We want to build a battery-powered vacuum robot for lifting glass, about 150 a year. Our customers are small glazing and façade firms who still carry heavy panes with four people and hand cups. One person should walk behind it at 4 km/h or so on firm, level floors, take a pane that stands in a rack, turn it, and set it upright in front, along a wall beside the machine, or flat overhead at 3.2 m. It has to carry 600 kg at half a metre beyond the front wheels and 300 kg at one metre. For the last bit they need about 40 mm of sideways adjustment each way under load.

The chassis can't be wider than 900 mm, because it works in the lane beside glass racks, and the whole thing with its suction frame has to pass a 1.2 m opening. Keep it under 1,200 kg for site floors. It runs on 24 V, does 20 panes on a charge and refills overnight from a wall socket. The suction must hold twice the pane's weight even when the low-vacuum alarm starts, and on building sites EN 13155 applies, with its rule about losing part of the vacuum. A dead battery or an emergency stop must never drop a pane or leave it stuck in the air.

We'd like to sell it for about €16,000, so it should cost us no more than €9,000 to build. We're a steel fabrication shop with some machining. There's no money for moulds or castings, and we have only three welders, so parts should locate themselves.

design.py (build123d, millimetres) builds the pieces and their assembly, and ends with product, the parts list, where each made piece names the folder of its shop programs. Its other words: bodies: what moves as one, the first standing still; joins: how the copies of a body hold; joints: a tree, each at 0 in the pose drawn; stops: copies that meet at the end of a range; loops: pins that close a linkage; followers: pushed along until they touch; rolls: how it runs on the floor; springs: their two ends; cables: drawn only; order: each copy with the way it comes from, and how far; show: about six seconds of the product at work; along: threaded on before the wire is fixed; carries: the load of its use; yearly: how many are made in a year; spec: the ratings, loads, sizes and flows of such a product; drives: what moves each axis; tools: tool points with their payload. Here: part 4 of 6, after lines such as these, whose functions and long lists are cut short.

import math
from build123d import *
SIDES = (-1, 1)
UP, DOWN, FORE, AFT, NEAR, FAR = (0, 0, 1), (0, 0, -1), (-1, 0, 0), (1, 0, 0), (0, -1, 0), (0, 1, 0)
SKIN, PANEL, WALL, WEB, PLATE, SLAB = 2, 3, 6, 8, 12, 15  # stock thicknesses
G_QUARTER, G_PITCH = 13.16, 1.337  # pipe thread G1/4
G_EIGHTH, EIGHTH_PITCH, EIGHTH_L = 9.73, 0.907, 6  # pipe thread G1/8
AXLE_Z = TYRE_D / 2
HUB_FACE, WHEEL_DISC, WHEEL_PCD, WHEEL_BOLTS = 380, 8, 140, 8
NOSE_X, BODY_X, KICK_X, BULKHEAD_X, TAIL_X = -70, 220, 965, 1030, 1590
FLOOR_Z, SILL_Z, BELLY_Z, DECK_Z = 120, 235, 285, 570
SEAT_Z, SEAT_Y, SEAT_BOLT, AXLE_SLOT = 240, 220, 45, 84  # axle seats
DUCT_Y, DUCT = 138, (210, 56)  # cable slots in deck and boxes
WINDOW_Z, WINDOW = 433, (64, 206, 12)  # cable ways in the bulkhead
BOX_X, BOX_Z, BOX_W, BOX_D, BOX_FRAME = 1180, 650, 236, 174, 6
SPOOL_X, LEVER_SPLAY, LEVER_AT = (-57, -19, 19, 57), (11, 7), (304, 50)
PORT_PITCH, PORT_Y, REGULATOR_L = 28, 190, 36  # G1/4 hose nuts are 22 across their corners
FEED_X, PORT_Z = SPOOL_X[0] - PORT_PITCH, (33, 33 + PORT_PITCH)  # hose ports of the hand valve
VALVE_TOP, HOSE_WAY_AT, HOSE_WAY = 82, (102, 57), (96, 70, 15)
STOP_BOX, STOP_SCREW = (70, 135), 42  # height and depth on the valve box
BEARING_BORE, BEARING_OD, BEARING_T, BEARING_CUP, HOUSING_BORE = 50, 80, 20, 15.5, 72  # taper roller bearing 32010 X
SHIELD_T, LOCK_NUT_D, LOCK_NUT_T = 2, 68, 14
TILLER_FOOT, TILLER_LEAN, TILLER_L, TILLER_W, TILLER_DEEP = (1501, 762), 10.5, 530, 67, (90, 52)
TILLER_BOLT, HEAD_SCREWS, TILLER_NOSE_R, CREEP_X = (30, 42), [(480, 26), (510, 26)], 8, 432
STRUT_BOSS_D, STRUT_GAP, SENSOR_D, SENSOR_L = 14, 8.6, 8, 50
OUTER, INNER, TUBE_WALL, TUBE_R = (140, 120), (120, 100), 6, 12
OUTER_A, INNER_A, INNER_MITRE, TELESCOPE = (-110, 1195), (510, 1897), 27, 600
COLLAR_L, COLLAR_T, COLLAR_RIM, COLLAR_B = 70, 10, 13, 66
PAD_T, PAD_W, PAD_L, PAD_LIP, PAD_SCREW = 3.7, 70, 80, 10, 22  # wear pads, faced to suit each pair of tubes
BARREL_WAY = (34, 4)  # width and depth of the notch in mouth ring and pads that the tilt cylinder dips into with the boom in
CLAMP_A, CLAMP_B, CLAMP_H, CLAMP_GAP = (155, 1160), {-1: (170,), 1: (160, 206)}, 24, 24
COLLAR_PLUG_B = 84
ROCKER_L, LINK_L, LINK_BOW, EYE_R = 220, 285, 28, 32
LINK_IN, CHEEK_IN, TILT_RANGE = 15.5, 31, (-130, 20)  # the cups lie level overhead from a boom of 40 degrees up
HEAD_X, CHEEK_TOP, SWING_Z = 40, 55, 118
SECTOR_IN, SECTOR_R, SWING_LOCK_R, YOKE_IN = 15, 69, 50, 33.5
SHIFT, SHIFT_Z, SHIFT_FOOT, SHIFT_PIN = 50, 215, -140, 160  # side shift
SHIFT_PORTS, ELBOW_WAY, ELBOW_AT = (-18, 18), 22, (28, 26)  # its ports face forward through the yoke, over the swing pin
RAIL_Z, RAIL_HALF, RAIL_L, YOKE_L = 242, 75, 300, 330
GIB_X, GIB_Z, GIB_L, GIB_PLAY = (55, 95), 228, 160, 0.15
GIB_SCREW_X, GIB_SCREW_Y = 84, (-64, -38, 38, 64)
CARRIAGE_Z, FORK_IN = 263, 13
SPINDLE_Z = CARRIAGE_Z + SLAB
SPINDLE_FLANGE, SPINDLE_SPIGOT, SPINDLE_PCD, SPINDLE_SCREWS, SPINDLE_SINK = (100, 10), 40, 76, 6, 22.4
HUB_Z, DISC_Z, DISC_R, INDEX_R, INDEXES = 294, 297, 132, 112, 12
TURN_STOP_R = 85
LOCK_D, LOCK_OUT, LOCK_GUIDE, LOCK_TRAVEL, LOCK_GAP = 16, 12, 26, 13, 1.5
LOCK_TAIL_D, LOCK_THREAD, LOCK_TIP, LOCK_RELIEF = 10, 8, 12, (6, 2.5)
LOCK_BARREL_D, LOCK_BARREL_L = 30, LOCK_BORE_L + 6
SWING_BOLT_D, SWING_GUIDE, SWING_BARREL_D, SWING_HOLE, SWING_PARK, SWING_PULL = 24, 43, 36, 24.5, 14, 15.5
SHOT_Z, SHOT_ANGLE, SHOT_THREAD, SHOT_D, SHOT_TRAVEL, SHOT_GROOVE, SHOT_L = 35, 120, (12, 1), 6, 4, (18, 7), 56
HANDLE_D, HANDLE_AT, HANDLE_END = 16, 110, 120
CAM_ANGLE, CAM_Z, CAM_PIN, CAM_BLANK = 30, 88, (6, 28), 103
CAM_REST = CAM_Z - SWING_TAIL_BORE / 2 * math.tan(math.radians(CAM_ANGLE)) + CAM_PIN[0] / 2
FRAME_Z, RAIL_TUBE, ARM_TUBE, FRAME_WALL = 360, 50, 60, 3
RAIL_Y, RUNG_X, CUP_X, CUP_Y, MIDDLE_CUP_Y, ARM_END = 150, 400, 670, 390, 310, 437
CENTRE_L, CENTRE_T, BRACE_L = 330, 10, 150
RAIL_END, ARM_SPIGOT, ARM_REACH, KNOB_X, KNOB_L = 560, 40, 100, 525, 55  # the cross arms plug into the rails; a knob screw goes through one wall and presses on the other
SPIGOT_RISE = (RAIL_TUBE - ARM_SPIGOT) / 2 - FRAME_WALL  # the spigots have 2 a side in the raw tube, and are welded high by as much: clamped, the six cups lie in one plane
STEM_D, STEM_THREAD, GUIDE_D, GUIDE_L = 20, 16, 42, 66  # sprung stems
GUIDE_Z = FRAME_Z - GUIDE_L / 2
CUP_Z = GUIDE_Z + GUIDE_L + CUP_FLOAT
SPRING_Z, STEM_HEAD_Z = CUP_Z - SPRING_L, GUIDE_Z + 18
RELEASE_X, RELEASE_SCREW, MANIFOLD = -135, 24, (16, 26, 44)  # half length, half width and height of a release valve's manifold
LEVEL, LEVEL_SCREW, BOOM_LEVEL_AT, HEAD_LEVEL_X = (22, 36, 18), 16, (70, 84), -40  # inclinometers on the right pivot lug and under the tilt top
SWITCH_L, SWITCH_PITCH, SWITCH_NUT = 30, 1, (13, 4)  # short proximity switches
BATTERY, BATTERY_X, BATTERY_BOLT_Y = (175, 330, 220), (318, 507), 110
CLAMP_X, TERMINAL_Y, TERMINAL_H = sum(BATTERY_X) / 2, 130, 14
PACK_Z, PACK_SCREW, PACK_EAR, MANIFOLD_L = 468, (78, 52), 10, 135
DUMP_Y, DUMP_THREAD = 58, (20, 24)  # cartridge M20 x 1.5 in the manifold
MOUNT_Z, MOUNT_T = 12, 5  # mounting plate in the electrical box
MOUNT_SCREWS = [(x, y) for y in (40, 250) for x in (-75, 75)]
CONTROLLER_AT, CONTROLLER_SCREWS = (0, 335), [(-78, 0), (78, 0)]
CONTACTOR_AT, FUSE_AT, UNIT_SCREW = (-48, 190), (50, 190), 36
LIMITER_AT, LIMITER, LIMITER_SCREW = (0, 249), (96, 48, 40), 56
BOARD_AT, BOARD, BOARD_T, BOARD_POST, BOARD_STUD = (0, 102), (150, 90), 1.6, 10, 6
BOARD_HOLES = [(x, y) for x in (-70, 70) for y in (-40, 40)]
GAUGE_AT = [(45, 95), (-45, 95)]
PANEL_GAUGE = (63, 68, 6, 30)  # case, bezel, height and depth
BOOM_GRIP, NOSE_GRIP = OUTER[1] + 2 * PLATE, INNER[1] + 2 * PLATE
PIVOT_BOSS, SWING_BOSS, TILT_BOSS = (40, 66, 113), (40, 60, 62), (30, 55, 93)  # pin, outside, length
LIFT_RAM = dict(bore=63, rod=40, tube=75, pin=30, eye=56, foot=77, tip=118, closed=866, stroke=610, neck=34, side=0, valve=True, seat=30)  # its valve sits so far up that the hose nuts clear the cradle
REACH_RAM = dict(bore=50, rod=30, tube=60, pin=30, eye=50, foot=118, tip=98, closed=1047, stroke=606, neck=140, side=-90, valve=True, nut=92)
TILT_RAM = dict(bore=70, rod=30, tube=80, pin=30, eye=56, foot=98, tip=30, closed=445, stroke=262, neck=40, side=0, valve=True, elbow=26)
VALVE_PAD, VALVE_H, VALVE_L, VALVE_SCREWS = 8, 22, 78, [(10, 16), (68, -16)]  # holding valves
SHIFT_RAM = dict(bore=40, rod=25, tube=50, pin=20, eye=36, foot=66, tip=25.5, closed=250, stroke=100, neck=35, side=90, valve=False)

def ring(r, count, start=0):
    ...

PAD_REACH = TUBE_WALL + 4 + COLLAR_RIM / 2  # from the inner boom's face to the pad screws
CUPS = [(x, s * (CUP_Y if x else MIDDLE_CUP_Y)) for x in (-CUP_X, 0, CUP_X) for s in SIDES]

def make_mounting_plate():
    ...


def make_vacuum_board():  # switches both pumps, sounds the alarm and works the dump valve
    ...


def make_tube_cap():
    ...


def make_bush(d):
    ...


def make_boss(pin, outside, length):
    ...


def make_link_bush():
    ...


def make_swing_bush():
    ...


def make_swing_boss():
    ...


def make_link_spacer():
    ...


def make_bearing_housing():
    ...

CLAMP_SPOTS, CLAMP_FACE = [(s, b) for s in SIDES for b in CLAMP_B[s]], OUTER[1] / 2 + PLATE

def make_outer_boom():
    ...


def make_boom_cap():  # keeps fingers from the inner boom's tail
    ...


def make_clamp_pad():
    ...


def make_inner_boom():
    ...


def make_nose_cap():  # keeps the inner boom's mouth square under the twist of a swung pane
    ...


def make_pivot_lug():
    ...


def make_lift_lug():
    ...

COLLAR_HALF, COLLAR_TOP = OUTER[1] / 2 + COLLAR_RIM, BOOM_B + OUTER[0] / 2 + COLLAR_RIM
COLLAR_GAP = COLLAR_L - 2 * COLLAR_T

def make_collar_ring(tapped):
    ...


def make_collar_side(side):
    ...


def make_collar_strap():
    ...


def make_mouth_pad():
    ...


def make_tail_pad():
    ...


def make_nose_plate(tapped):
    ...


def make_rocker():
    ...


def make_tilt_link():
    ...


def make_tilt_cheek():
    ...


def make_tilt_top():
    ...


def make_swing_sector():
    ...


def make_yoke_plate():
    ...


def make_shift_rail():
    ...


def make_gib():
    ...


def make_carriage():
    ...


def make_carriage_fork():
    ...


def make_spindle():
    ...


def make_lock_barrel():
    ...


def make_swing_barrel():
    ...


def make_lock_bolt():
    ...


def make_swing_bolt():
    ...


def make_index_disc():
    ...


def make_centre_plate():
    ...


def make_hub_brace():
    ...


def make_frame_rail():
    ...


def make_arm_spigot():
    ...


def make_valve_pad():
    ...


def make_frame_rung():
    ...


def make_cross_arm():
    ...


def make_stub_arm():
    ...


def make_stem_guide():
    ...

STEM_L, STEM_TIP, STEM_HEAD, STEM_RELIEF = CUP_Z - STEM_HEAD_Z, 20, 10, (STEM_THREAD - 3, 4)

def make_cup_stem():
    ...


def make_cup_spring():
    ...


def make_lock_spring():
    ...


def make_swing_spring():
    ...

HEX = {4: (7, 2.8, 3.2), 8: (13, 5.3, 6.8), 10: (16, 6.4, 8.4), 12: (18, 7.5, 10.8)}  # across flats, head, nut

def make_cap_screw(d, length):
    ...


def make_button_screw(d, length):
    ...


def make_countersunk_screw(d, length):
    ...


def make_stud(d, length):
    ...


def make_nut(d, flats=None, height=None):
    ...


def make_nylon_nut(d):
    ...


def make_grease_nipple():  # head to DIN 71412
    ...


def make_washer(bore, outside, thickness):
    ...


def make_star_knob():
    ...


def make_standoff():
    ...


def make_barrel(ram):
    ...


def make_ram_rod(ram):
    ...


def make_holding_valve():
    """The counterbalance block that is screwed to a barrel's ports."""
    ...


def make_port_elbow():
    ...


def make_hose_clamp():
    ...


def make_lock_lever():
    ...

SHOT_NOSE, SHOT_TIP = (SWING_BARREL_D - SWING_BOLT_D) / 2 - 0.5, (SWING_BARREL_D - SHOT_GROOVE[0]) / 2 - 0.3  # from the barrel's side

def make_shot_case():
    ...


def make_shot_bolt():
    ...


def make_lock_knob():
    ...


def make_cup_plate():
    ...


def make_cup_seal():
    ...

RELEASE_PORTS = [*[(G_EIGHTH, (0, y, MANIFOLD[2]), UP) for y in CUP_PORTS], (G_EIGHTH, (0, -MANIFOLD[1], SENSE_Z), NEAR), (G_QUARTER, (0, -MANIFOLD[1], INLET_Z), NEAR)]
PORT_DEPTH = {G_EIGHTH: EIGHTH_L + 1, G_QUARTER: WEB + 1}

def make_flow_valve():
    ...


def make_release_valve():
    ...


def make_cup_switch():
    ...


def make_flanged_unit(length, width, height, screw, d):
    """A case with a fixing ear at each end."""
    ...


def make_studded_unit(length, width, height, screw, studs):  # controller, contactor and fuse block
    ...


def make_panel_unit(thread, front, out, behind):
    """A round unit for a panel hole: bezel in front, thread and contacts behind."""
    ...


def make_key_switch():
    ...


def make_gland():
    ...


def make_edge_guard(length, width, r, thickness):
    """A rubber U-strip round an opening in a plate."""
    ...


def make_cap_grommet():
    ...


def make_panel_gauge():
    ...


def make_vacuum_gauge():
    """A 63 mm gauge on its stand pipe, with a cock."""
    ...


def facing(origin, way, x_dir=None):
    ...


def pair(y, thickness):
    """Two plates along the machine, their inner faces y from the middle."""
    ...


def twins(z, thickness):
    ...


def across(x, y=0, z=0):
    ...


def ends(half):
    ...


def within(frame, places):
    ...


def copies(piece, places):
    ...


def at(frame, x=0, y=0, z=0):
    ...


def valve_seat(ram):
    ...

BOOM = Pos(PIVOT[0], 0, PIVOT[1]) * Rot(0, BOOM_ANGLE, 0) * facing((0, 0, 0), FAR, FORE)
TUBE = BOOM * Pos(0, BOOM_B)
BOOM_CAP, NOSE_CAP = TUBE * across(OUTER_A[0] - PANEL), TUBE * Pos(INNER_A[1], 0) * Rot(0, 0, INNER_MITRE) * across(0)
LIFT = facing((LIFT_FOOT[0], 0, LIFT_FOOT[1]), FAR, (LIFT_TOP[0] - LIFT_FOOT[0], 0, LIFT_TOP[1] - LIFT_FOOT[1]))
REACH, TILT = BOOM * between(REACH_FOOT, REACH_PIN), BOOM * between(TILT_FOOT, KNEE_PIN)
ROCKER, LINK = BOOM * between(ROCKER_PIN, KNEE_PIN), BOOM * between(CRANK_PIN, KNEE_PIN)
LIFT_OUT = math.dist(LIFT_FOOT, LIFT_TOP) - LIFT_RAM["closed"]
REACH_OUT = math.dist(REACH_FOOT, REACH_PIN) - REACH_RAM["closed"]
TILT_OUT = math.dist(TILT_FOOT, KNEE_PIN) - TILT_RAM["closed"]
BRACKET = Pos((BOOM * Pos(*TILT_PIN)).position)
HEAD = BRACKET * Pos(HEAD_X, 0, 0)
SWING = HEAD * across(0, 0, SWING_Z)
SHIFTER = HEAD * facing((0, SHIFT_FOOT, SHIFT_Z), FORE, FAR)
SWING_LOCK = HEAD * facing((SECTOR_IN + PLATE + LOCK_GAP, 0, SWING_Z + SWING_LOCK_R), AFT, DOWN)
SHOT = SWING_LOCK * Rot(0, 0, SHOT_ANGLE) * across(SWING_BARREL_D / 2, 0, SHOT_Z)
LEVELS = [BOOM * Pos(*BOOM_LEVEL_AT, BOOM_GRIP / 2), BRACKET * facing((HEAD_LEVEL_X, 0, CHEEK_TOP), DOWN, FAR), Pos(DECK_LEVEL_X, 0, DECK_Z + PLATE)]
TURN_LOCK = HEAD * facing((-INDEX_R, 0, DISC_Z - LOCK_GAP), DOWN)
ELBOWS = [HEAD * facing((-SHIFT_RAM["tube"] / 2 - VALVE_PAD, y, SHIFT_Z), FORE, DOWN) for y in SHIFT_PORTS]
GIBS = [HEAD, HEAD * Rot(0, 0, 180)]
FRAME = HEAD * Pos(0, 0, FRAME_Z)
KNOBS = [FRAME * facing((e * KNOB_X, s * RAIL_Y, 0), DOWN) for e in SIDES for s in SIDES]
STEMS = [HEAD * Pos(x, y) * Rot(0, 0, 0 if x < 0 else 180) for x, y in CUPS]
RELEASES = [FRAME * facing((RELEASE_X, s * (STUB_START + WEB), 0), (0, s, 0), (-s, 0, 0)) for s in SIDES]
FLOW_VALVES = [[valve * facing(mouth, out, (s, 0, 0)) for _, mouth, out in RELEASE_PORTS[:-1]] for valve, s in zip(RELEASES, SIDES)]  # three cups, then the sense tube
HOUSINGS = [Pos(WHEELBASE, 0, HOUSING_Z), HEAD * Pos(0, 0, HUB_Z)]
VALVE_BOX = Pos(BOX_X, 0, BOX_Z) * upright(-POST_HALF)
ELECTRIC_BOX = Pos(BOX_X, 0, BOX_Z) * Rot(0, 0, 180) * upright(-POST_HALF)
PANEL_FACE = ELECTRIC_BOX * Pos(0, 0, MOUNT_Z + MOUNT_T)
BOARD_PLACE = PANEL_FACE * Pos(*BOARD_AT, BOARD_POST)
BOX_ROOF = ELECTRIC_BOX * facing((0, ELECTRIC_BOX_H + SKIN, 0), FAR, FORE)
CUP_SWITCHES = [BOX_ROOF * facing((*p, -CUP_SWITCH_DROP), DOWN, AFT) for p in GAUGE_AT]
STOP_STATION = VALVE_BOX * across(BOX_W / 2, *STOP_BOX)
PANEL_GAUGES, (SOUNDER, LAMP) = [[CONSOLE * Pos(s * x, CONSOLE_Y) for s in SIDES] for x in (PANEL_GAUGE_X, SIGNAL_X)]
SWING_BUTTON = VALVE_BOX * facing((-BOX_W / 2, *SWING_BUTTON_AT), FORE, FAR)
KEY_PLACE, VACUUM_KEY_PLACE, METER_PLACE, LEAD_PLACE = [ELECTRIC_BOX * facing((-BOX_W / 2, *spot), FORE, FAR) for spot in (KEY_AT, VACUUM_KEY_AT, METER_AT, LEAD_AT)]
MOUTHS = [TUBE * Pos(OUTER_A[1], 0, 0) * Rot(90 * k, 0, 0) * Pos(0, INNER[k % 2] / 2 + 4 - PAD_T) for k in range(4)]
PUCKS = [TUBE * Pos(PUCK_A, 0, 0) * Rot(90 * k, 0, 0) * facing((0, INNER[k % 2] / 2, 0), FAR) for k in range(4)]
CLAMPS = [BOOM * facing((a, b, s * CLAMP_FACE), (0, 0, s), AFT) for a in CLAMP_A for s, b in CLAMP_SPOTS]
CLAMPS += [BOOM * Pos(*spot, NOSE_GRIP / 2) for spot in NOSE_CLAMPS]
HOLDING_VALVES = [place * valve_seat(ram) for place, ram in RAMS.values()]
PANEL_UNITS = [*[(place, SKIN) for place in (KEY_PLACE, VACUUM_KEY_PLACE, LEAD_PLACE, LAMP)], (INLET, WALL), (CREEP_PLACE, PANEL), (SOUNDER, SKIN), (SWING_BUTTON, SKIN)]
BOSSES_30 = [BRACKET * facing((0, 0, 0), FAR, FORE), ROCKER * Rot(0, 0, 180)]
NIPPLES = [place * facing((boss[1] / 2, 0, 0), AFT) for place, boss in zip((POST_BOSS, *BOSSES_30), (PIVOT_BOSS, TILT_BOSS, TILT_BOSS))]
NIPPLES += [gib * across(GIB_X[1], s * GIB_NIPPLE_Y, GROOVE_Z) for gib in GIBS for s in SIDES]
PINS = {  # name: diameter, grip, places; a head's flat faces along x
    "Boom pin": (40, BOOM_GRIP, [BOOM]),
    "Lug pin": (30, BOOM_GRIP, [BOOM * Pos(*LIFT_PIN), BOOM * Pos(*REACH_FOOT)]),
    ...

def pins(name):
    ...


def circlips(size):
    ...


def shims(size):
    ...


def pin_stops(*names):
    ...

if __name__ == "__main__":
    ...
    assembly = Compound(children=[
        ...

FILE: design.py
        *copies(make_nylon_nut(4), [STOP_STATION * facing((s * STOP_SCREW, 0, -SKIN), DOWN) for s in SIDES]),  # Stop nut
        *copies(make_washer(6, 14, MOUNT_Z - SKIN), [ELECTRIC_BOX * Pos(*p, SKIN) for p in MOUNT_SCREWS]),  # Plate spacer
        ELECTRIC_BOX * Pos(0, 0, MOUNT_Z) * make_mounting_plate(),  # Mounting plate-1
        *copies(make_cap_screw(6, 12), [PANEL_FACE * Pos(*p) for p in MOUNT_SCREWS]),  # Plate screw
        PANEL_FACE * Pos(*CONTROLLER_AT) * make_studded_unit(140, 110, 56, CONTROLLER_SCREWS[1][0], [(x, -40) for x in (-51, -17, 17, 51)]),  # Traction controller-1
        PANEL_FACE * Pos(*CONTACTOR_AT) * make_studded_unit(52, 56, 60, UNIT_SCREW, [(s * 14, 0) for s in SIDES]),  # Contactor-1
        PANEL_FACE * Pos(*FUSE_AT) * make_studded_unit(52, 32, 30, UNIT_SCREW, [(s * 16, 0) for s in SIDES]),  # Fuse block-1
        PANEL_FACE * Pos(*LIMITER_AT) * make_flanged_unit(*LIMITER, LIMITER_SCREW, 5),  # Load limiter-1
        *copies(make_cap_screw(5, 10), [PANEL_FACE * Pos(x + s * reach, y, 4) for (x, y), reach in ((CONTROLLER_AT, CONTROLLER_SCREWS[1][0]), (CONTACTOR_AT, UNIT_SCREW), (FUSE_AT, UNIT_SCREW), (LIMITER_AT, LIMITER_SCREW)) for s in SIDES]),  # Unit screw
        *copies(make_standoff(), [BOARD_PLACE * Pos(*p, -BOARD_POST) for p in BOARD_HOLES]),  # Board standoff
        BOARD_PLACE * make_vacuum_board(),  # Vacuum board-1
        *copies(make_cap_screw(3, 6), [BOARD_PLACE * Pos(*p, BOARD_T) for p in BOARD_HOLES]),  # Board screw
        *copies(make_edge_guard(*WINDOW, WALL), [across(BULKHEAD_X, s * DUCT_Y, WINDOW_Z) for s in SIDES]),  # Bulkhead grommet
        *copies(make_edge_guard(*DUCT, DUCT[1] / 2, PLATE), [Pos(BOX_X, s * DUCT_Y, DECK_Z) for s in SIDES]),  # Deck grommet
        *copies(make_edge_guard(*DUCT, DUCT[1] / 2, SKIN), [Pos(BOX_X, s * DUCT_Y, BOX_Z - SKIN) for s in SIDES]),  # Box grommet
        VALVE_BOX * across(BOX_W / 2 - SKIN, *HOSE_WAY_AT) * make_edge_guard(*HOSE_WAY, SKIN),  # Hose grommet-1
        *copies(make_key_switch(), [KEY_PLACE, VACUUM_KEY_PLACE]),  # Key switch
        METER_PLACE * make_panel_unit(51.8, 58, 6, 36),  # Battery meter-1
        LEAD_PLACE * make_gland(),  # Cable gland-1
        LAMP * make_panel_unit(22, 30, 8, 36),  # Alarm lamp-1
        SOUNDER * make_panel_unit(22, 30, 8, 36),  # Alarm sounder-1
        SWING_BUTTON * make_panel_unit(22, 29, 8, 22),  # Swing button-1
        *copies(make_panel_gauge(), PANEL_GAUGES),  # Panel gauge
        *copies(make_washer(PANEL_GAUGE[0], 72, 8), [gauge * facing((0, 0, -SKIN), DOWN) for gauge in PANEL_GAUGES]),  # Gauge ring
        *copies(make_nut(22, 27, 5), [place * facing((0, 0, -wall), DOWN) for place, wall in PANEL_UNITS]),  # Panel nut
        METER_PLACE * facing((0, 0, -SKIN), DOWN) * make_washer(51.8, 62, 8),  # Meter ring-1
        *copies(make_vacuum_gauge(), [BOX_ROOF * Pos(*p) for p in GAUGE_AT]),  # Vacuum gauge
        *copies(make_nut(G_QUARTER, 19, 5), [BOX_ROOF * facing((*p, -SKIN), DOWN) for p in GAUGE_AT]),  # Gauge nut
        *copies(make_cup_switch(), CUP_SWITCHES),  # Cup switch
        LIFT * make_barrel(LIFT_RAM),  # Lift barrel-1
        LIFT * Pos(LIFT_OUT, 0) * make_ram_rod(LIFT_RAM),  # Lift rod-1
        *copies(make_holding_valve(), HOLDING_VALVES),  # Holding valve
        *copies(make_cap_screw(6, 25), [valve * facing((x, VALVE_H - 5, z), FAR) for valve in HOLDING_VALVES for x, z in VALVE_SCREWS]),  # Holding screw
        TUBE * make_outer_boom(),  # Outer boom-1
        BOOM_CAP * make_boom_cap(),  # Boom cap-1
        *copies(make_cap_grommet(), [BOOM_CAP, NOSE_CAP]),  # Cap grommet
        *copies(make_flanged_unit(*LEVEL, LEVEL_SCREW, 5), LEVELS),  # Inclinometer
        *copies(make_cap_screw(5, 12), [level * Pos(s * LEVEL_SCREW, 0, 4) for level in LEVELS for s in SIDES]),  # Inclinometer screw
        *copies(make_clamp_pad(), [clamp * Pos(0, 0, -PLATE) for clamp in CLAMPS[:len(CLAMP_SPOTS)]]),  # Clamp pad
        *copies(make_pivot_lug(), within(BOOM, twins(OUTER[1] / 2, PLATE))),  # Pivot lug
        *copies(make_lift_lug(), within(BOOM, twins(OUTER[1] / 2, PLATE))),  # Lift lug
        TUBE * across(OUTER_A[1] - COLLAR_L) * make_collar_ring(False),  # Collar ring-1
        TUBE * across(OUTER_A[1] - COLLAR_T) * make_collar_ring(True),  # Mouth ring-1
        BOOM * Pos(CLAMP_A[1], 0, -CLAMP_FACE) * make_collar_side(-1),  # Left collar side-1
        BOOM * Pos(CLAMP_A[1], 0, CLAMP_FACE - WALL) * make_collar_side(1),  # Right collar side-1
        *copies(make_collar_strap(), [BOOM * facing((CLAMP_A[1] - COLLAR_GAP / 2, b, 0), FAR, AFT) for b in (COLLAR_B + 2, COLLAR_TOP - BARREL_WAY[1] - WALL)]),  # Collar strap
        *copies(make_button_screw(6, 6), within(BOOM * Pos(CLAMP_A[1], COLLAR_PLUG_B), ends(CLAMP_FACE))),  # Collar plug
        *copies(make_mouth_pad(), MOUTHS),  # Mouth pad
        *copies(make_cap_screw(5, 16), [pad * facing((PAD_LIP, PAD_REACH - 4 + PAD_T, s * PAD_SCREW), AFT) for pad in MOUTHS for s in SIDES]),  # Pad screw
        *copies(make_hose_clamp(), CLAMPS),  # Hose clamp
        *copies(make_cap_screw(6, 30), [clamp * Pos(0, 0, CLAMP_H) for clamp in CLAMPS]),  # Clamp screw
        TUBE * make_inner_boom(),  # Inner boom-1
        NOSE_CAP * make_nose_cap(),  # Nose cap-1
        *copies(make_tail_pad(), PUCKS),  # Tail pad
        BOOM * Pos(0, 0, -NOSE_GRIP / 2) * make_nose_plate(False),  # Left nose plate-1
        BOOM * Pos(0, 0, INNER[1] / 2) * make_nose_plate(True),  # Right nose plate-1
        REACH * make_barrel(REACH_RAM),  # Telescope barrel-1
        REACH * Pos(REACH_OUT, 0) * make_ram_rod(REACH_RAM),  # Telescope rod-1
        TILT * make_barrel(TILT_RAM),  # Tilt barrel-1
        TILT * Pos(TILT_OUT, 0) * make_ram_rod(TILT_RAM),  # Tilt rod-1
        *copies(make_rocker(), within(ROCKER, twins(CHEEK_IN, PLATE))),  # Rocker
        *copies(make_tilt_link(), within(LINK, twins(LINK_IN, SLAB))),  # Tilt link
        *copies(make_link_bush(), [LINK * Pos(x, 0, s * (LINK_IN + SLAB / 2)) for s in SIDES for x in (0, LINK_L)]),  # Link bush
        LINK * make_link_spacer(),  # Link spacer-1
        *copies(make_boss(*TILT_BOSS), BOSSES_30),  # Tilt boss
        *copies(make_bush(30), [place for boss in BOSSES_30 for place in within(boss, ends(TILT_BOSS[2] / 2))]),  # Small bush
        *copies(make_bush(40), within(BOOM, ends(PIVOT_BOSS[2] / 2))),  # Large bush
        *copies(make_swing_bush(), within(SWING, ends(SWING_BOSS[2] / 2))),  # Swing bush
        *copies(make_tilt_cheek(), within(BRACKET, pair(CHEEK_IN, PLATE))),  # Tilt cheek
        BRACKET * Pos(0, 0, CHEEK_TOP) * make_tilt_top(),  # Tilt top-1
        *copies(make_swing_sector(), within(SWING, twins(SECTOR_IN, PLATE))),  # Swing sector
        SWING * make_swing_boss(),  # Swing boss-1
        *copies(make_yoke_plate(), within(SWING, twins(YOKE_IN, PLATE))),  # Yoke plate
        HEAD * Pos(0, 0, RAIL_Z) * make_shift_rail(),  # Shift rail-1
        *copies(make_grease_nipple(), NIPPLES),  # Grease nipple
        SWING_LOCK * make_swing_barrel(),  # Swing barrel-1
        SWING_LOCK * make_swing_bolt(),  # Swing bolt-1
        SWING_LOCK * Pos(0, 0, SWING_GUIDE) * make_swing_spring(),  # Swing spring-1
        SWING_LOCK * facing((1 - HANDLE_D / 2, 0, CAM_REST), FORE) * make_stud(*CAM_PIN),  # Cam pin-1
        SWING_LOCK * facing((HANDLE_D / 2, 0, HANDLE_AT), AFT) * make_lock_lever(),  # Lock lever-1
        SHOT * make_shot_case(),  # Shot bolt case-1
        SHOT * make_shot_bolt(),  # Shot bolt-1
        TURN_LOCK * make_lock_barrel(),  # Lock barrel-1
        TURN_LOCK * make_lock_bolt(),  # Lock bolt-1
        TURN_LOCK * Pos(0, 0, LOCK_GUIDE) * make_lock_spring(),  # Lock spring-1
        TURN_LOCK * Pos(0, 0, LOCK_BARREL_L) * make_lock_knob(),  # Lock knob-1
        SHIFTER * make_barrel(SHIFT_RAM),  # Shift barrel-1
        SHIFTER * Pos(SHIFT, 0) * make_ram_rod(SHIFT_RAM),  # Shift rod-1
        *copies(make_port_elbow(), ELBOWS),  # Port elbow
        HEAD * Pos(0, 0, CARRIAGE_Z) * make_carriage(),  # Carriage-1
        *copies(make_carriage_fork(), within(HEAD * across(0, SHIFT_PIN, SHIFT_Z), twins(FORK_IN, PLATE))),  # Carriage fork
        *copies(make_gib(), GIBS),  # Gib
        *copies(make_cap_screw(10, 50), [HEAD * facing((s * GIB_SCREW_X, y, GIB_Z), DOWN) for s in SIDES for y in GIB_SCREW_Y]),  # Gib screw
        HEAD * Pos(0, 0, SPINDLE_Z) * make_spindle(),  # Spindle-1
        *copies(make_countersunk_screw(10, 25), [HEAD * facing((*p, CARRIAGE_Z), DOWN) for p in ring(SPINDLE_PCD / 2, SPINDLE_SCREWS, 30)]),  # Spindle screw
        *copies(make_cap_screw(12, 12), [HEAD * Pos(TURN_STOP_R, 0, SPINDLE_Z), HEAD * facing((-TURN_STOP_R, 0, DISC_Z), DOWN)]),  # Turn stop
        HOUSINGS[1] * make_bearing_housing(),  # Frame hub-1
        HEAD * Pos(0, 0, DISC_Z) * make_index_disc(),  # Index disc-1
        FRAME * Pos(0, 0, -RAIL_TUBE / 2 - CENTRE_T) * make_centre_plate(),  # Centre plate-1
        FRAME * Pos(0, 0, RAIL_TUBE / 2) * make_hub_brace(),  # Hub brace-1
        *copies(make_frame_rail(), [FRAME * Pos(0, s * RAIL_Y) for s in SIDES]),  # Frame rail
        *copies(make_valve_pad(), [valve * Pos(0, 0, -WEB) for valve in RELEASES]),  # Valve pad
        *copies(make_frame_rung(), [FRAME * Pos(s * RUNG_X, 0) * Rot(0, 0, 90) for s in SIDES]),  # Frame rung
        *copies(make_cross_arm(), [FRAME * Pos(s * CUP_X, 0) * Rot(0, 0, 90) for s in SIDES]),  # Cross arm
        *copies(make_arm_spigot(), [FRAME * Pos(0, s * RAIL_Y, SPIGOT_RISE) * Rot(0, 0, turn) for turn in (180, 0) for s in SIDES]),  # Arm spigot
        *copies(make_nut(10), [knob * Pos(0, 0, RAIL_TUBE / 2) for knob in KNOBS]),  # Rail nut
        *copies(make_star_knob(), [knob * Pos(0, 0, KNOB_L - SPIGOT_RISE - ARM_SPIGOT / 2 + FRAME_WALL) for knob in KNOBS]),  # Arm knob
        *copies(make_stub_arm(), [FRAME * Rot(0, 0, 90 * s) for s in SIDES]),  # Stub arm
        *copies(make_tube_cap(), [FRAME * facing((x, math.copysign(ARM_END, y), 0), (0, y, 0), AFT) for x, y in CUPS]),  # Tube cap
        *copies(make_stem_guide(), [stem * Pos(0, 0, GUIDE_Z) for stem in STEMS]),  # Stem guide
        *copies(make_cup_stem(), [stem * Pos(0, 0, STEM_HEAD_Z) for stem in STEMS]),  # Cup stem
        *copies(make_cup_spring(), [stem * Pos(0, 0, SPRING_Z) for stem in STEMS]),  # Cup spring
        *copies(make_cup_plate(), [stem * Pos(0, 0, CUP_Z) for stem in STEMS]),  # Cup plate
        *copies(make_cup_seal(), [stem * Pos(0, 0, CUP_Z) for stem in STEMS]),  # Cup seal
        *copies(make_release_valve(), RELEASES),  # Release valve
        *copies(make_flow_valve(), FLOW_VALVES[0] + FLOW_VALVES[1]),  # Flow valve
        *copies(make_cap_screw(5, 12), [valve * Pos(s * RELEASE_SCREW, 0, 6) for valve in RELEASES for s in SIDES]),  # Release screw
        *pins("Boom pin"),  # Boom pin
        *pins("Lug pin"),  # Lug pin
        *pins("Nose pin"),  # Nose pin
        *pins("Link pin"),  # Link pin
        *pins("Foot pin"),  # Foot pin
        *pins("Swing pin"),  # Swing pin
        *pins("Hinge pin"),  # Hinge pin
        *pins("Fork pin"),  # Fork pin
        *circlips(40),  # Large circlip
        *circlips(30),  # Circlip
        *circlips(20),  # Small circlip
        *shims(40),  # Large shim
        *shims(30),  # Shim
        *pin_stops("Boom pin", "Lug pin", "Link pin", "Foot pin", "Swing pin"),  # Pin stop
        *pin_stops("Nose pin"),  # Nose pin stop
    ])


# Product
YELLOW, BLUE, BLACK = "#e0a01e paint", "#232a66 paint", "#25282a paint"
S235, S355, DC01, ALLOY = "mild steel S235", "structural steel S355", "steel DC01", "alloy steel 42CrMo4"


def some(name, *numbers):
    return [f"{name}-{k}" for k in numbers]


def every(name, count):
    return some(name, *range(1, count + 1))


def one(*names):
    return [f"{name}-1" for name in names]


def made(material, finish, *names, **more):
    return {name: {"folder": name.lower().replace(" ", "_"), "material": material, "finish": finish, **more} for name in names}


def bought(name, material, finish, grams, threads=()):
    return {"bought": name, "material": material, "finish": finish, "grams": grams, **({"threads": list(threads)} if threads else {})}


def thread(male, d, pitch, start, end):
    return {"male": male, "d": d, "pitch": pitch, "from": list(start), "to": list(end)}


def ram_pieces(title, ram, barrel, piston):
    name = f"hydraulic cylinder {ram['bore']}/{ram['rod']} x {ram['stroke']}, cross-tube ends with greased bushes for {ram['pin']} mm pins, 180 bar"
    tapped = [thread(False, 6, 1, at(valve_seat(ram), x, 0, z), at(valve_seat(ram), x, -11, z)) for x, z in VALVE_SCREWS * ram["valve"]]
    tapped = tapped or [thread(False, G_QUARTER, G_PITCH, *[(y - SHIFT_FOOT, 0, ram["tube"] / 2 + VALVE_PAD - depth) for depth in (0, WEB)]) for y in SHIFT_PORTS]
    return {f"{title} barrel": bought(name, "steel", BLACK, barrel, tapped), f"{title} rod": bought(name, "steel, hard chromed", "chrome", piston)}


def weld_nut(name, grams, d, pitch, height, finish=YELLOW):
    return bought(name, "mild steel S235", finish, grams, [thread(False, d, pitch, (0, 0, 0), (0, 0, height))])


def panel_thread(d, length):
    return [thread(True, d, 1.5, (0, 0, 0), (0, 0, -length))]


AXLE_UNIT = "transaxle gear motor 24 V 1.5 kW, 45:1, with differential, spring brake and speed sensor"
FRONT_WHEEL, REAR_WHEEL = "solid rubber wheel 400 x 130 on a steel rim, 8 x PCD 140, 1200 kg", "heavy-duty elastic rubber wheel 300 x 100 with sealed ball bearings, bore 40, 1200 kg"
CASTOR, BEARING = "heavy swivel castor 100 x 32, polyurethane, stem M12 x 11, 250 kg", "taper roller bearing 32010 X, 50 x 80 x 20"
TILLER_UNIT = "tiller head 24 V with Hall throttle, belly button, pump and horn keys"
VALVE_UNIT = "monoblock hand valve, 4 spools with pump and interlock switches, 20 l/min, relief 180 bar"
STOP_UNIT, CUP_UNIT = "emergency stop station, 40 mm head, twist release, 2 NC 24 V 6 A", "vacuum suction plate 300 mm, nitrile lip, M16, with shut-off fitting, 3.6 kN pull at -60 kPa"
STRUT_UNIT = "gas spring with eyes 8/18, stroke 100, length 285, 750 N"
SHOT_UNIT = "solenoid shot bolt M12 x 1, bolt 6 x 4, spring locked, 24 V 8 W, with position switch, 1.5 kN side load"
HAND_UNIT = "hydraulic hand pump, 12 cm3 a stroke, G1/4, with check and relief valves, 180 bar, and its lever bar 16 x 450"
STUB = [thread(True, G_QUARTER, G_PITCH, (0, 0, 0), (0, 0, -WEB))]
# Screws without a nylon nut go in with medium threadlocker, save those of the covers, the terminals and the earth; no join names it
SCREWS = {"Weight bolt": "ISO4762 M20x40", "Axle bolt": "ISO4017 M12x35", "Cap screw": "ISO7380 M10x45", "Hub bolt": "ISO4017 M12x25",
          "Tiller bolt": "ISO4017 M10x80", "Tiller nut": "ISO7040 M10", "Battery rod": "ROD M8x256", "Battery nut": "ISO7040 M8", "Pack screw": "ISO4762 M10x25", "Holding screw": "ISO4762 M6x25", "Floor screw": "ISO4762 M6x10",
          "Tank screw": "ISO4762 M6x10", "Cover screw": "ISO7380 M6x10", "Box screw": "ISO4762 M8x12", "Valve screw": "ISO4762 M8x90", "Stop screw": "ISO4762 M4x12", "Stop nut": "ISO10511 M4",
          "Plate screw": "ISO4762 M6x12", "Unit screw": "ISO4762 M5x10", "Board screw": "ISO4762 M3x6", "Pad screw": "ISO4762 M5x16", "Clamp screw": "ISO4762 M6x30",
          "Gib screw": "ISO4762 M10x50", "Spindle screw": "ISO10642 M10x25", "Turn stop": "ISO4762 M12x12", "Release screw": "ISO4762 M5x12", "Inclinometer screw": "ISO4762 M5x12", "Pump screw": "ISO4762 M8x55",
          "Strut nut": "ISO7040 M8", "Strut pin": "ISO2338 8x60", "Collar plug": "ISO7380 M6x6", "Terminal bolt": "ISO4017 M8x12", "Earth screw": "ISO4762 M6x8", "Hood nut": "CLINCH M6", "Hood screw": "ISO7380 M6x16"}
BLACK_SCREWS = {"Wheel bolt": "ISO4017 M10x25", "Tiller screw": "ISO7380 M6x16", "Strut screw": "ISO7380 M8x80"}

PIECES = {
    **made(S355, YELLOW, "Floor", "Frame plate", "Sill", "Front plate", "Kick plate", "Tail plate", "Cradle rib", "Cradle lug", "Axle seat", "Bulkhead", "Deck", "Post foot", "Post plate",
           "Post web", "Battery tray", "Link spacer", "Pivot boss", "Stop bar", "Stabiliser lug", "Steering hub", "Steering cheek", "Steering top", "Tiller lug", "Stabiliser arm", "Castor pad", "Outer boom",
           "Pivot lug", "Lift lug", "Collar ring", "Mouth ring", "Left collar side", "Right collar side", "Collar strap", "Rocker", "Tilt link", "Tilt boss", "Tilt cheek", "Tilt top",
           "Swing sector", "Swing boss", "Yoke plate", "Shift rail", "Carriage", "Carriage fork", "Frame hub", "Index disc", "Centre plate", "Hub brace", "Frame rail", "Frame rung",
           "Cross arm", "Stub arm", "Stem guide", "Stabiliser rib", "Lock barrel", "Swing barrel", "Head plate", "Weight carrier", "Stabiliser head", "Castor shoe", "Shoe plate", "Shoe spigot", "Arm spigot", "Catch lug"),
    **made(S235, YELLOW, "Side panel", "Nose panel", "Step panel", "Pocket end", "Tube cap", "Boom cap", "Clamp pad", "Valve pad", "Pump pad", "Lug boss", "Pin stop"),
    **made(DC01, BLUE, "Hood top", "Hood skirt", "Nose skirt", "Hood step", "Recess wall", "Recess floor", "Recess end"),
    **made(DC01, BLACK, "Valve box shell", "Electric box shell", "Box bottom", "Valve box top", "Electric box top", "Valve box cover", "Electric box cover"),
    **made(S235, BLACK, "Counterweight", "Side plate", "Tiller front", "Tiller side", "Tiller back", "Tiller boss", "Valve box frame", "Electric box frame", "Tank tube", "Tank end", "Tank foot"),
    **made(S355, BLACK, "Inner boom", "Nose cap", "Left nose plate", "Right nose plate", "Steering column", "Rear axle"),
    **made(S355, BLACK, "Head tube", folder="frame_hub"),
    **made(S235, BLACK, "Nose pin stop", folder="pin_stop"),
    **made(S235, "zinc steel", "Battery clamp", "Mounting plate", "Bearing shield", "Tiller sleeve"),
    **made(ALLOY, "zinc steel", *PINS, "Spindle", "Cup stem", "Lock bolt", "Swing bolt"),
    **made("phosphor bronze", "bronze", "Small bush", "Large bush", "Gib"),
    **made("acetal (POM)", "black plastic", "Mouth pad", "Tail pad"),
    **made("aluminium 6061-T6", "aluminium", "Wheel cap"),
    **made("stainless steel 304", "stainless steel", "Cup spring", "Lock spring", "Swing spring"),
    **made("FR4", "green", "Vacuum board"),
    **{name: {"bought": size} for name, size in SCREWS.items()},
    **{name: {"bought": size, "finish": "blackened steel"} for name, size in BLACK_SCREWS.items()},
    "Weight washer": bought("large washer ISO 7093 M20", "zinc steel", "zinc steel", 77),
    "Hood washer": bought("heavy washer DIN 7349 M6", "zinc steel", "zinc steel", 4.6),
    "Hood buffer": bought("self-adhesive rubber washer 6.6 x 26 x 3", "rubber EPDM", "black rubber", 2),
    **{name: weld_nut("hexagon nut M10, unplated, for welding", 11, 10, 1.5, HEX[10][2]) for name in ("Pack nut", "Rail nut")},
    "Arm knob": bought("star knob 40 with stud M10 x 55", "steel and PA6", "black plastic", 62, [thread(True, 10, 1.5, (0, 0, 0), (0, 0, -KNOB_L))]),
    "Link bush": bought("wrapped composite bush 30 x 34 x 15, PTFE lined", "steel, bronze and PTFE", "tin", 22),
    "Swing bush": bought("flanged composite bush 40 x 44 x 26, PTFE lined", "steel, bronze and PTFE", "tin", 60),
    "Shim": bought("shim rings DIN 988, 30 x 42, stacked to suit", "steel", "steel", 16),
    "Large shim": bought("shim rings DIN 988, 40 x 50, stacked to suit", "steel", "steel", 17),
    "Cam pin": bought("spring pin ISO 8752 6 x 28", "spring steel", "blackened spring steel", 4),
    "Grease nipple": bought("straight cone grease nipple M6 x 1", "zinc steel", "zinc steel", 3.1, [thread(True, 6, 1, (0, 0, -5.5), (0, 0, 0))]),
    "Lock lever": bought("lever handle 10 x 80 with ball knob, M8", "steel", "#77736c steel", 58, [thread(True, LOCK_THREAD, 1.25, (0, 0, 0), (0, 0, -11))]),
    "Lock knob": bought("ball knob DIN 319, 32 mm, with M8 steel insert", "phenolic", "black plastic", 26, [thread(False, LOCK_THREAD, 1.25, (0, 0, 0), (0, 0, LOCK_TIP + 3))]),
    "Hub washer": bought("large washer ISO 7094 M12", "zinc steel", "zinc steel", 44),
    "Plate spacer": weld_nut("round weld nut M6, 14 x 10, unplated", 10, 6, 1, MOUNT_Z - SKIN, BLACK),
    "Key": bought("parallel key DIN 6885 A 8 x 7 x 28", "steel C45", "steel", 11),
    "Large circlip": bought("retaining ring for a 40 mm shaft, DIN 471", "spring steel", "blackened spring steel", 6),
    "Circlip": bought("retaining ring for a 30 mm shaft, DIN 471", "spring steel", "blackened spring steel", 3.2),
    "Small circlip": bought("retaining ring for a 20 mm shaft, DIN 471", "spring steel", "blackened spring steel", 1.3),
    "Bearing cup": bought(BEARING, "bearing steel 100Cr6", "ground steel", 125),
    "Bearing cone": bought(BEARING, "bearing steel 100Cr6", "ground steel", 255),
    "Lock nut": bought("self-locking shaft nut GUK M50 x 1.5 with nylon insert", "steel", "zinc steel", 160, [thread(False, BEARING_BORE, 1.5, (0, 0, 0), (0, 0, LOCK_NUT_T))]),
    "Transaxle": bought(AXLE_UNIT, "aluminium and steel", "dark grey paint", 36000, [thread(False, 12, 1.75, (e * SEAT_BOLT, s * SEAT_Y, SEAT_Z - AXLE_Z), (e * SEAT_BOLT, s * SEAT_Y, 8)) for s in SIDES for e in SIDES]),
    "Half shaft": bought(AXLE_UNIT, "steel", "zinc steel", 4700, [thread(False, 10, 1.5, (*p, HUB_FACE), (*p, HUB_FACE - 16)) for p in ring(WHEEL_PCD / 2, WHEEL_BOLTS)]),
    "Front tyre": bought(FRONT_WHEEL, "rubber", "#1e201e rubber", 12000),
    "Front rim": bought(FRONT_WHEEL, "steel", "zinc steel", 4800),
    "Rear tyre": bought(REAR_WHEEL, "rubber", "#1e201e rubber", 5400),
    "Rear wheel centre": bought(REAR_WHEEL, "cast iron", BLACK, 5800),
    "Castor head": bought(CASTOR, "zinc steel", "zinc steel", 110, [thread(True, 12, 1.75, (0, 0, 0), (0, 0, PLATE - 1))]),
    "Castor fork": bought(CASTOR, "zinc steel", "zinc steel", 160),
    "Castor wheel": bought(CASTOR, "polyurethane", "dark grey", 330),
    "Drop pin": bought("detent pin 12 x 100 with knob, 68 kN double shear", "stainless steel", "zinc steel", 125),
    "Shoe pin": bought("detent pin 10 x 70 with button head, 47 kN double shear", "stainless steel", "zinc steel", 56),
    "Castor pin": bought("detent pin 6 x 30 with button head", "stainless steel", "zinc steel", 15),
    "Strut tube": bought(STRUT_UNIT, "steel", BLACK, 130),
    "Strut rod": bought(STRUT_UNIT, "steel", "blackened steel", 65),
    "Tiller switch": bought("inductive proximity switch M8 x 1, 24 V, range 4 mm", "stainless steel", "stainless steel", 16, [thread(True, SENSOR_D, SWITCH_PITCH, (0, 0, 0), (0, 0, -SENSOR_L))]),
    "Position switch": bought("short inductive proximity switch M8 x 1, 24 V, range 4 mm", "stainless steel", "stainless steel", 10, [thread(True, SENSOR_D, SWITCH_PITCH, (0, 0, 0), (0, 0, -SWITCH_L))]),
    "Inclinometer": bought("two-axis inclination sensor 24 V, CANopen, 0.2 degrees, with two switch inputs and one 0.5 A output, IP67", "PBT", "black plastic", 40),
    "Load limiter": bought("programmable load moment limiter 24 V, two channels, with load cell input, CANopen, 8 inputs and 4 relays 2 A", "PC", "grey plastic", 260),
    "Shot bolt case": bought(SHOT_UNIT, "steel", "blackened steel", 150, [thread(True, *SHOT_THREAD, (0, 0, 0), (0, 0, -SHOT_NOSE))]),
    "Shot bolt": bought(SHOT_UNIT, "stainless steel", "stainless steel", 5),
    "Cap grommet": bought("strain relief grommet for a 16 mm hole in 3 mm plate", "rubber EPDM", "black rubber", 2),
    "Switch nut": bought("thin lock nut M8 x 1", "stainless steel", "stainless steel", 3, [thread(False, SENSOR_D, SWITCH_PITCH, (0, 0, 0), (0, 0, SWITCH_NUT[1]))]),
    "Creep button": bought("panel push button 22 mm, 24 V 2 A", "PA6", "black plastic", 18, panel_thread(22, 14)),
    "Tiller head": bought(TILLER_UNIT, "PA6-GF30", "#b5b2ac plastic", 1500, [thread(False, 6, 1, (x, s * (TILLER_W / 2 - PANEL), z), (x, s * 8, z)) for s in SIDES for x, z in HEAD_SCREWS]),
    "Belly button": bought(TILLER_UNIT, "PA6", "#b8302c plastic", 90),
    "Tiller grip": bought(TILLER_UNIT, "PA6-GF30", "black plastic", 180),
    "Throttle wing": bought(TILLER_UNIT, "PA6", "#55585a plastic", 40),

    "Battery": bought("sealed lead-acid battery 12 V 100 Ah, M8 terminals", "ABS", "dark grey plastic", 31000,
                      [thread(False, 8, 1.25, (0, s * TERMINAL_Y, BATTERY[2] + TERMINAL_H), (0, s * TERMINAL_Y, BATTERY[2] + 2)) for s in SIDES]),
    "Battery fuse": bought("battery terminal fuse block with fuses 250 A, 30 A and 10 A, with caps", "copper and PBT", "red plastic", 230),
    "Earth tag": bought("ring terminal 1.5 mm2, M6, toothed", "tinned copper", "tin", 2),
    "Charger": bought("on-board battery charger 230 V to 24 V 15 A, sealed, with input fuse", "aluminium", "aluminium", 2600),
    "Power pack": bought("hydraulic power pack 24 V 2.2 kW, gear pump 5.5 l/min 180 bar, 7 l tank, start relay 150 A with coil fuse, filter and check valve", "steel and aluminium", "dark grey paint", 19600,
                         [thread(False, DUMP_THREAD[0], 1.5, (-MANIFOLD_L, DUMP_Y, 0), (DUMP_THREAD[1] + 2 - MANIFOLD_L, DUMP_Y, 0))]),
    "Hand pump": bought(HAND_UNIT, "aluminium and steel", BLACK, 1100),
    "Pump socket": bought(HAND_UNIT, "steel", BLACK, 310),
    "Pump bar": bought(HAND_UNIT, "steel", BLACK, 700),
    "Dump valve": bought("solenoid cartridge valve 2/2, normally open, M20 x 1.5, 24 V 20 W, 30 l/min, 250 bar", "steel", "black plastic", 330, panel_thread(*DUMP_THREAD)),
    "Flow regulator": bought("in-line flow regulator G1/4, pressure compensated, both ways, settable 1 to 10 l/min, 250 bar", "steel", "zinc steel", 80, STUB),
    "Port elbow": bought("long banjo elbow G1/4, 250 bar", "steel", "zinc steel", 75, STUB),
    "Hand valve": bought(VALVE_UNIT, "cast iron", "zinc steel", 7200, [thread(False, G_QUARTER, G_PITCH, (x, PORT_Y, PORT_Z[0]), (x, PORT_Y + WEB + 2, PORT_Z[0])) for x in SPOOL_X[1:3]]),
    "Overload switch": bought("ring load cell 50 x 90 x 25, 20 kN, 24 V, 4 to 20 mA", "stainless steel", "stainless steel", 750),
    "Outer lever": bought(VALVE_UNIT, "steel", "black plastic", 70),
    "Inner lever": bought(VALVE_UNIT, "steel", "black plastic", 70),
    "Vacuum pump": bought("diaphragm vacuum pump 24 V 60 W, 35 l/min, -85 kPa", "aluminium", "aluminium", 1500),
    "Line filter": bought("vacuum line filter with bowl, G1/4", "brass", "brass", 180, STUB),
    "Tank plug": bought("hexagon plug G1/4 with seal", "brass", "brass", 28, STUB),
    "Check valve": bought("vacuum check valve G1/4 with hose tail", "brass", "brass", 80, STUB),
    "Vacuum switch": bought("vacuum switch G1/4, 24 V 2 A, closes at -70 kPa, opens at -75 kPa", "steel", "zinc steel", 140, STUB),
    "Cup switch": bought("two-point vacuum switch, G1/4 socket and 4 mm tube port, 24 V 1 A: one contact closed beyond -66 kPa, one short of -5 kPa", "brass", "nickel", 90, [thread(False, G_QUARTER, G_PITCH, (0, 0, 0), (0, 0, 13))]),
    "Vacuum gauge": bought("vacuum gauge 63, -1 to 0 bar, on a G1/4 stand pipe with cock", "stainless steel", "#8d8880 steel", 380, [thread(True, G_QUARTER, G_PITCH, (0, 0, 0), (0, 0, -20))]),
    "Gauge nut": bought("hex lock nut G1/4", "brass", "brass", 7, [thread(False, G_QUARTER, G_PITCH, (0, 0, 0), (0, 0, 5))]),
    "Release valve": bought("hand slide valve 3/2 with lock button, G1/4, on a manifold for three cups and a sense tube", "aluminium", "#8d8880 aluminium", 270,
                            [thread(False, d, G_PITCH if d == G_QUARTER else EIGHTH_PITCH, mouth, Vector(mouth) - Vector(out) * PORT_DEPTH[d]) for d, mouth, out in RELEASE_PORTS]),
    "Flow valve": bought("self-closing vacuum flow valve G1/8 with swivel elbow, 9 l/min bypass, open the other way", "brass", "nickel", 24, [thread(True, G_EIGHTH, EIGHTH_PITCH, (0, 0, 0), (0, 0, -EIGHTH_L))]),
    "Cup plate": bought(CUP_UNIT, "aluminium", "#8a8884 aluminium", 2100, [thread(False, STEM_THREAD, 2, (0, 0, 0), (0, 0, STEM_TIP + 6))]),
    "Cup seal": bought(CUP_UNIT, "rubber NBR", "#2a2c2c rubber", 800),
    "Stop case": bought(STOP_UNIT, "aluminium", "aluminium", 260),
    "Stop button": bought(STOP_UNIT, "PA6", "#8c1c20 plastic", 25),
    "Traction controller": bought("DC traction controller 24 V 200 A with brake and contactor outputs", "aluminium", "black plastic", 1100),
    "Contactor": bought("main contactor 24 V coil, 200 A", "PBT", "black plastic", 450),
    "Fuse block": bought("fuse block with a 200 A link, minus bus and blade fuses 10 A and 2 A", "PBT", "grey plastic", 130),
    "Key switch": bought("panel key switch 22 mm, 24 V 10 A", "zinc alloy", "chrome", 58, panel_thread(22, 14)),
    "Alarm lamp": bought("signal lamp 22 mm, LED, 24 V, red and green", "PC", "red plastic", 25, panel_thread(22, 14)),
    "Alarm sounder": bought("two-tone panel sounder 22 mm, 24 V 20 mA, 95 dB at 1 m, IP65", "PA6", "black plastic", 22, panel_thread(22, 14)),
    "Swing button": bought("lit panel push button 22 mm, 24 V 2 A", "PA6", "black plastic", 20, panel_thread(22, 14)),
    "Panel gauge": bought("flush panel vacuum gauge 63, -1 to 0 bar, green beyond -0.66, rear 4 mm tube port", "stainless steel", "#55585a steel", 130, panel_thread(PANEL_GAUGE[0], 20)),
    "Gauge ring": bought("ring nut for a 63 mm gauge", "PA6", "black plastic", 9, [thread(False, PANEL_GAUGE[0], 1.5, (0, 0, 0), (0, 0, 8))]),
    "Cable gland": bought("cable gland M22 x 1.5", "PA6", "black plastic", 12, panel_thread(22, 10)),
    "Panel nut": bought("panel nut M22 x 1.5", "PA6", "grey plastic", 3, [thread(False, 22, 1.5, (0, 0, 0), (0, 0, 5))]),
    "Battery meter": bought("battery and hour meter 52 mm, 24 V", "ABS", "black plastic", 70, panel_thread(51.8, 20)),
    "Meter ring": bought("ring nut for a 52 mm meter", "PA6", "black plastic", 8, [thread(False, 51.8, 1.5, (0, 0, 0), (0, 0, 8))]),
    "Board standoff": bought("hexagon standoff M3 x 10, male and female", "brass", "brass", 2, [thread(True, 3, 0.5, (0, 0, 0), (0, 0, -BOARD_STUD)), thread(False, 3, 0.5, (0, 0, BOARD_POST), (0, 0, 3))]),
    "Hose clamp": bought("twin hose clamp for two 12 mm hoses, M6", "aluminium", "#dcdcda aluminium", 90),
    **{f"{name} grommet": bought(f"rubber edge strip for {plate} mm plate, cut to length", "rubber EPDM", "black rubber", grams)
       for name, plate, grams in (("Bulkhead", WALL, 28), ("Deck", PLATE, 36), ("Box", SKIN, 20), ("Hose", SKIN, 13))},
    "Holding valve": bought("double counterbalance valve, flanged, G1/4, 20 l/min, 210 bar", "steel", "zinc steel", 660),
    "Mains inlet": bought("circular panel inlet M22, 2 poles and earth, 230 V 10 A, with cap", "PA6", "blue plastic", 30, panel_thread(22, 16)),
    **ram_pieces("Lift", LIFT_RAM, 11500, 9600),
    **ram_pieces("Telescope", REACH_RAM, 9800, 6700),
    **ram_pieces("Tilt", TILT_RAM, 8500, 4100),
    **ram_pieces("Shift", SHIFT_RAM, 1900, 1100),
}

HANDS = {1: "left", 2: "right"}
BODIES = {  # each pin counts with the link whose plates carry it
    "chassis": one("Floor"),
    **{f"{hand} wheel": [f"Half shaft-{k}", f"Front tyre-{k}", f"Front rim-{k}", *some("Wheel bolt", *range(8 * k - 7, 8 * k + 1))] for k, hand in HANDS.items()},
    "steering": [*one("Steering column", "Rear axle", "Key", "Steering hub", "Steering top", "Hub washer", "Hub bolt", "Lock nut", "Overload switch", "Strut pin", "Tiller switch", "Switch nut"), "Stop bar-3",
                 *[copy for name in ("Bearing cone", "Bearing shield", "Wheel cap", "Cap screw", "Steering cheek", "Tiller lug", "Lug boss") for copy in every(name, 2)]],
    "tiller": [*one("Tiller front", "Tiller back", "Tiller bolt", "Tiller nut", "Tiller sleeve", "Tiller head", "Belly button", "Creep button", "Strut screw", "Strut nut"), "Panel nut-6", *every("Tiller screw", 4),
               *[copy for name in ("Tiller side", "Tiller boss", "Tiller grip", "Throttle wing") for copy in every(name, 2)]],
    "strut tube": one("Strut tube"),
    "strut rod": one("Strut rod"),
    **{f"{hand} rear wheel": [f"Rear tyre-{k}", f"Rear wheel centre-{k}"] for k, hand in HANDS.items()},
    **{f"{hand} stabiliser": [f"Stabiliser head-{k}", f"Stabiliser arm-{k}"] for k, hand in HANDS.items()},
    **{f"{hand} shoe": [f"{name}-{k}" for name in ("Castor shoe", "Shoe plate", "Shoe spigot", "Castor pad", "Catch lug", "Tube cap", "Castor head")] for k, hand in HANDS.items()},
    **{f"{hand} {name.lower()}": [f"{name}-{k}"] for k, hand in HANDS.items() for name in ("Castor fork", "Castor wheel", "Drop pin", "Shoe pin", "Castor pin")},
    **{f"lever {k + 1}": [copy] for k, copy in enumerate(["Outer lever-1", "Inner lever-1", "Inner lever-2", "Outer lever-2"])},
    "stop button": one("Stop button"),
    "pump socket": one("Pump socket"),
    "boom": [*one("Outer boom", "Boom cap", "Cap grommet", "Inclinometer", "Collar ring", "Mouth ring", "Left collar side", "Right collar side", "Boom pin", "Large circlip", "Large shim"),
             *[copy for name in ("Pivot lug", "Lift lug", "Collar strap", "Lug pin", "Circlip", "Shim", "Collar plug", "Inclinometer screw") for copy in every(name, 2)], *every("Pin stop", 3),
             *every("Mouth pad", 4), *every("Pad screw", 8), *every("Clamp pad", 3), *every("Hose clamp", 6), *every("Clamp screw", 6)],
    "lift barrel": [*one("Lift barrel", "Holding valve"), *every("Holding screw", 2)],
    "lift rod": one("Lift rod"),
    "telescope barrel": ["Telescope barrel-1", "Holding valve-2", *some("Holding screw", 3, 4)],
    "telescope rod": one("Telescope rod"),
    "inner boom": [*one("Inner boom", "Nose cap", "Left nose plate", "Right nose plate"), "Cap grommet-2", *every("Tail pad", 4), *every("Nose pin", 4), *some("Circlip", 3, 4, 5, 6),
                   *some("Shim", 3, 4, 5, 6), *every("Nose pin stop", 4), *some("Hose clamp", 7, 8, 9), *some("Clamp screw", 7, 8, 9)],
    "tilt barrel": ["Tilt barrel-1", "Holding valve-3", *some("Holding screw", 5, 6)],
    "tilt rod": one("Tilt rod"),
    "rocker": [*every("Rocker", 2), "Tilt boss-2", "Grease nipple-3", *some("Small bush", 3, 4), "Link pin-2", "Circlip-8", "Pin stop-5"],
    "link": [*every("Tilt link", 2), *every("Link bush", 4), "Link spacer-1"],
    "bracket": [*one("Tilt boss", "Tilt top", "Swing boss", "Link pin"), "Circlip-7", *every("Tilt cheek", 2), *every("Swing sector", 2), *every("Small bush", 2), *every("Swing bush", 2),
                "Grease nipple-2", "Pin stop-4", "Inclinometer-2", *some("Inclinometer screw", 3, 4), "Position switch-3", "Switch nut-4"],
    "yoke": [*one("Shift rail", "Swing pin", "Swing barrel", "Swing spring", "Shot bolt case"), *every("Yoke plate", 2), "Pin stop-7", "Large circlip-2", "Hinge pin-3", "Small circlip-3"],
    "swing lock": one("Swing bolt", "Cam pin", "Lock lever"),
    "shot bolt": one("Shot bolt"),
    "carriage": [*one("Carriage", "Spindle", "Turn stop", "Fork pin"), *every("Carriage fork", 2), *every("Gib", 2), *every("Gib screw", 8), *some("Grease nipple", 4, 5, 6, 7), *every("Spindle screw", 6),
                 "Small circlip-4", *some("Bearing cone", 3, 4), *some("Bearing shield", 3, 4), "Lock nut-2", "Lock barrel-1", "Lock spring-1"],
    "shift barrel": ["Shift barrel-1", *every("Port elbow", 2)],
    "shift rod": one("Shift rod"),
    "turn lock": one("Lock bolt", "Lock knob"),
    "frame": [*one("Frame hub", "Index disc", "Centre plate", "Hub brace"), "Turn stop-2", *some("Bearing cup", 3, 4), *some("Tube cap", *range(3, 9)), *every("Stem guide", 6),
              *every("Cup spring", 6), *every("Flow valve", 8), *some("Check valve", 3, 4), *[copy for name in ("Release screw", "Arm spigot", "Rail nut", "Arm knob") for copy in every(name, 4)],
              *[copy for name in ("Frame rail", "Frame rung", "Cross arm", "Stub arm", "Valve pad", "Release valve") for copy in every(name, 2)]],
    **{f"cup {k}": [f"Cup stem-{k}", f"Cup plate-{k}", f"Cup seal-{k}"] for k in range(1, 7)},
}


def joined(how, copy, *others):
    return [[copy, other, how] for other in others]


def welds(copy, *others):  # MIG fillet welds
    return joined("weld", copy, *others)


CUP_ARMS = ["Cross arm-1", "Cross arm-1", "Stub arm-1", "Stub arm-2", "Cross arm-2", "Cross arm-2"]
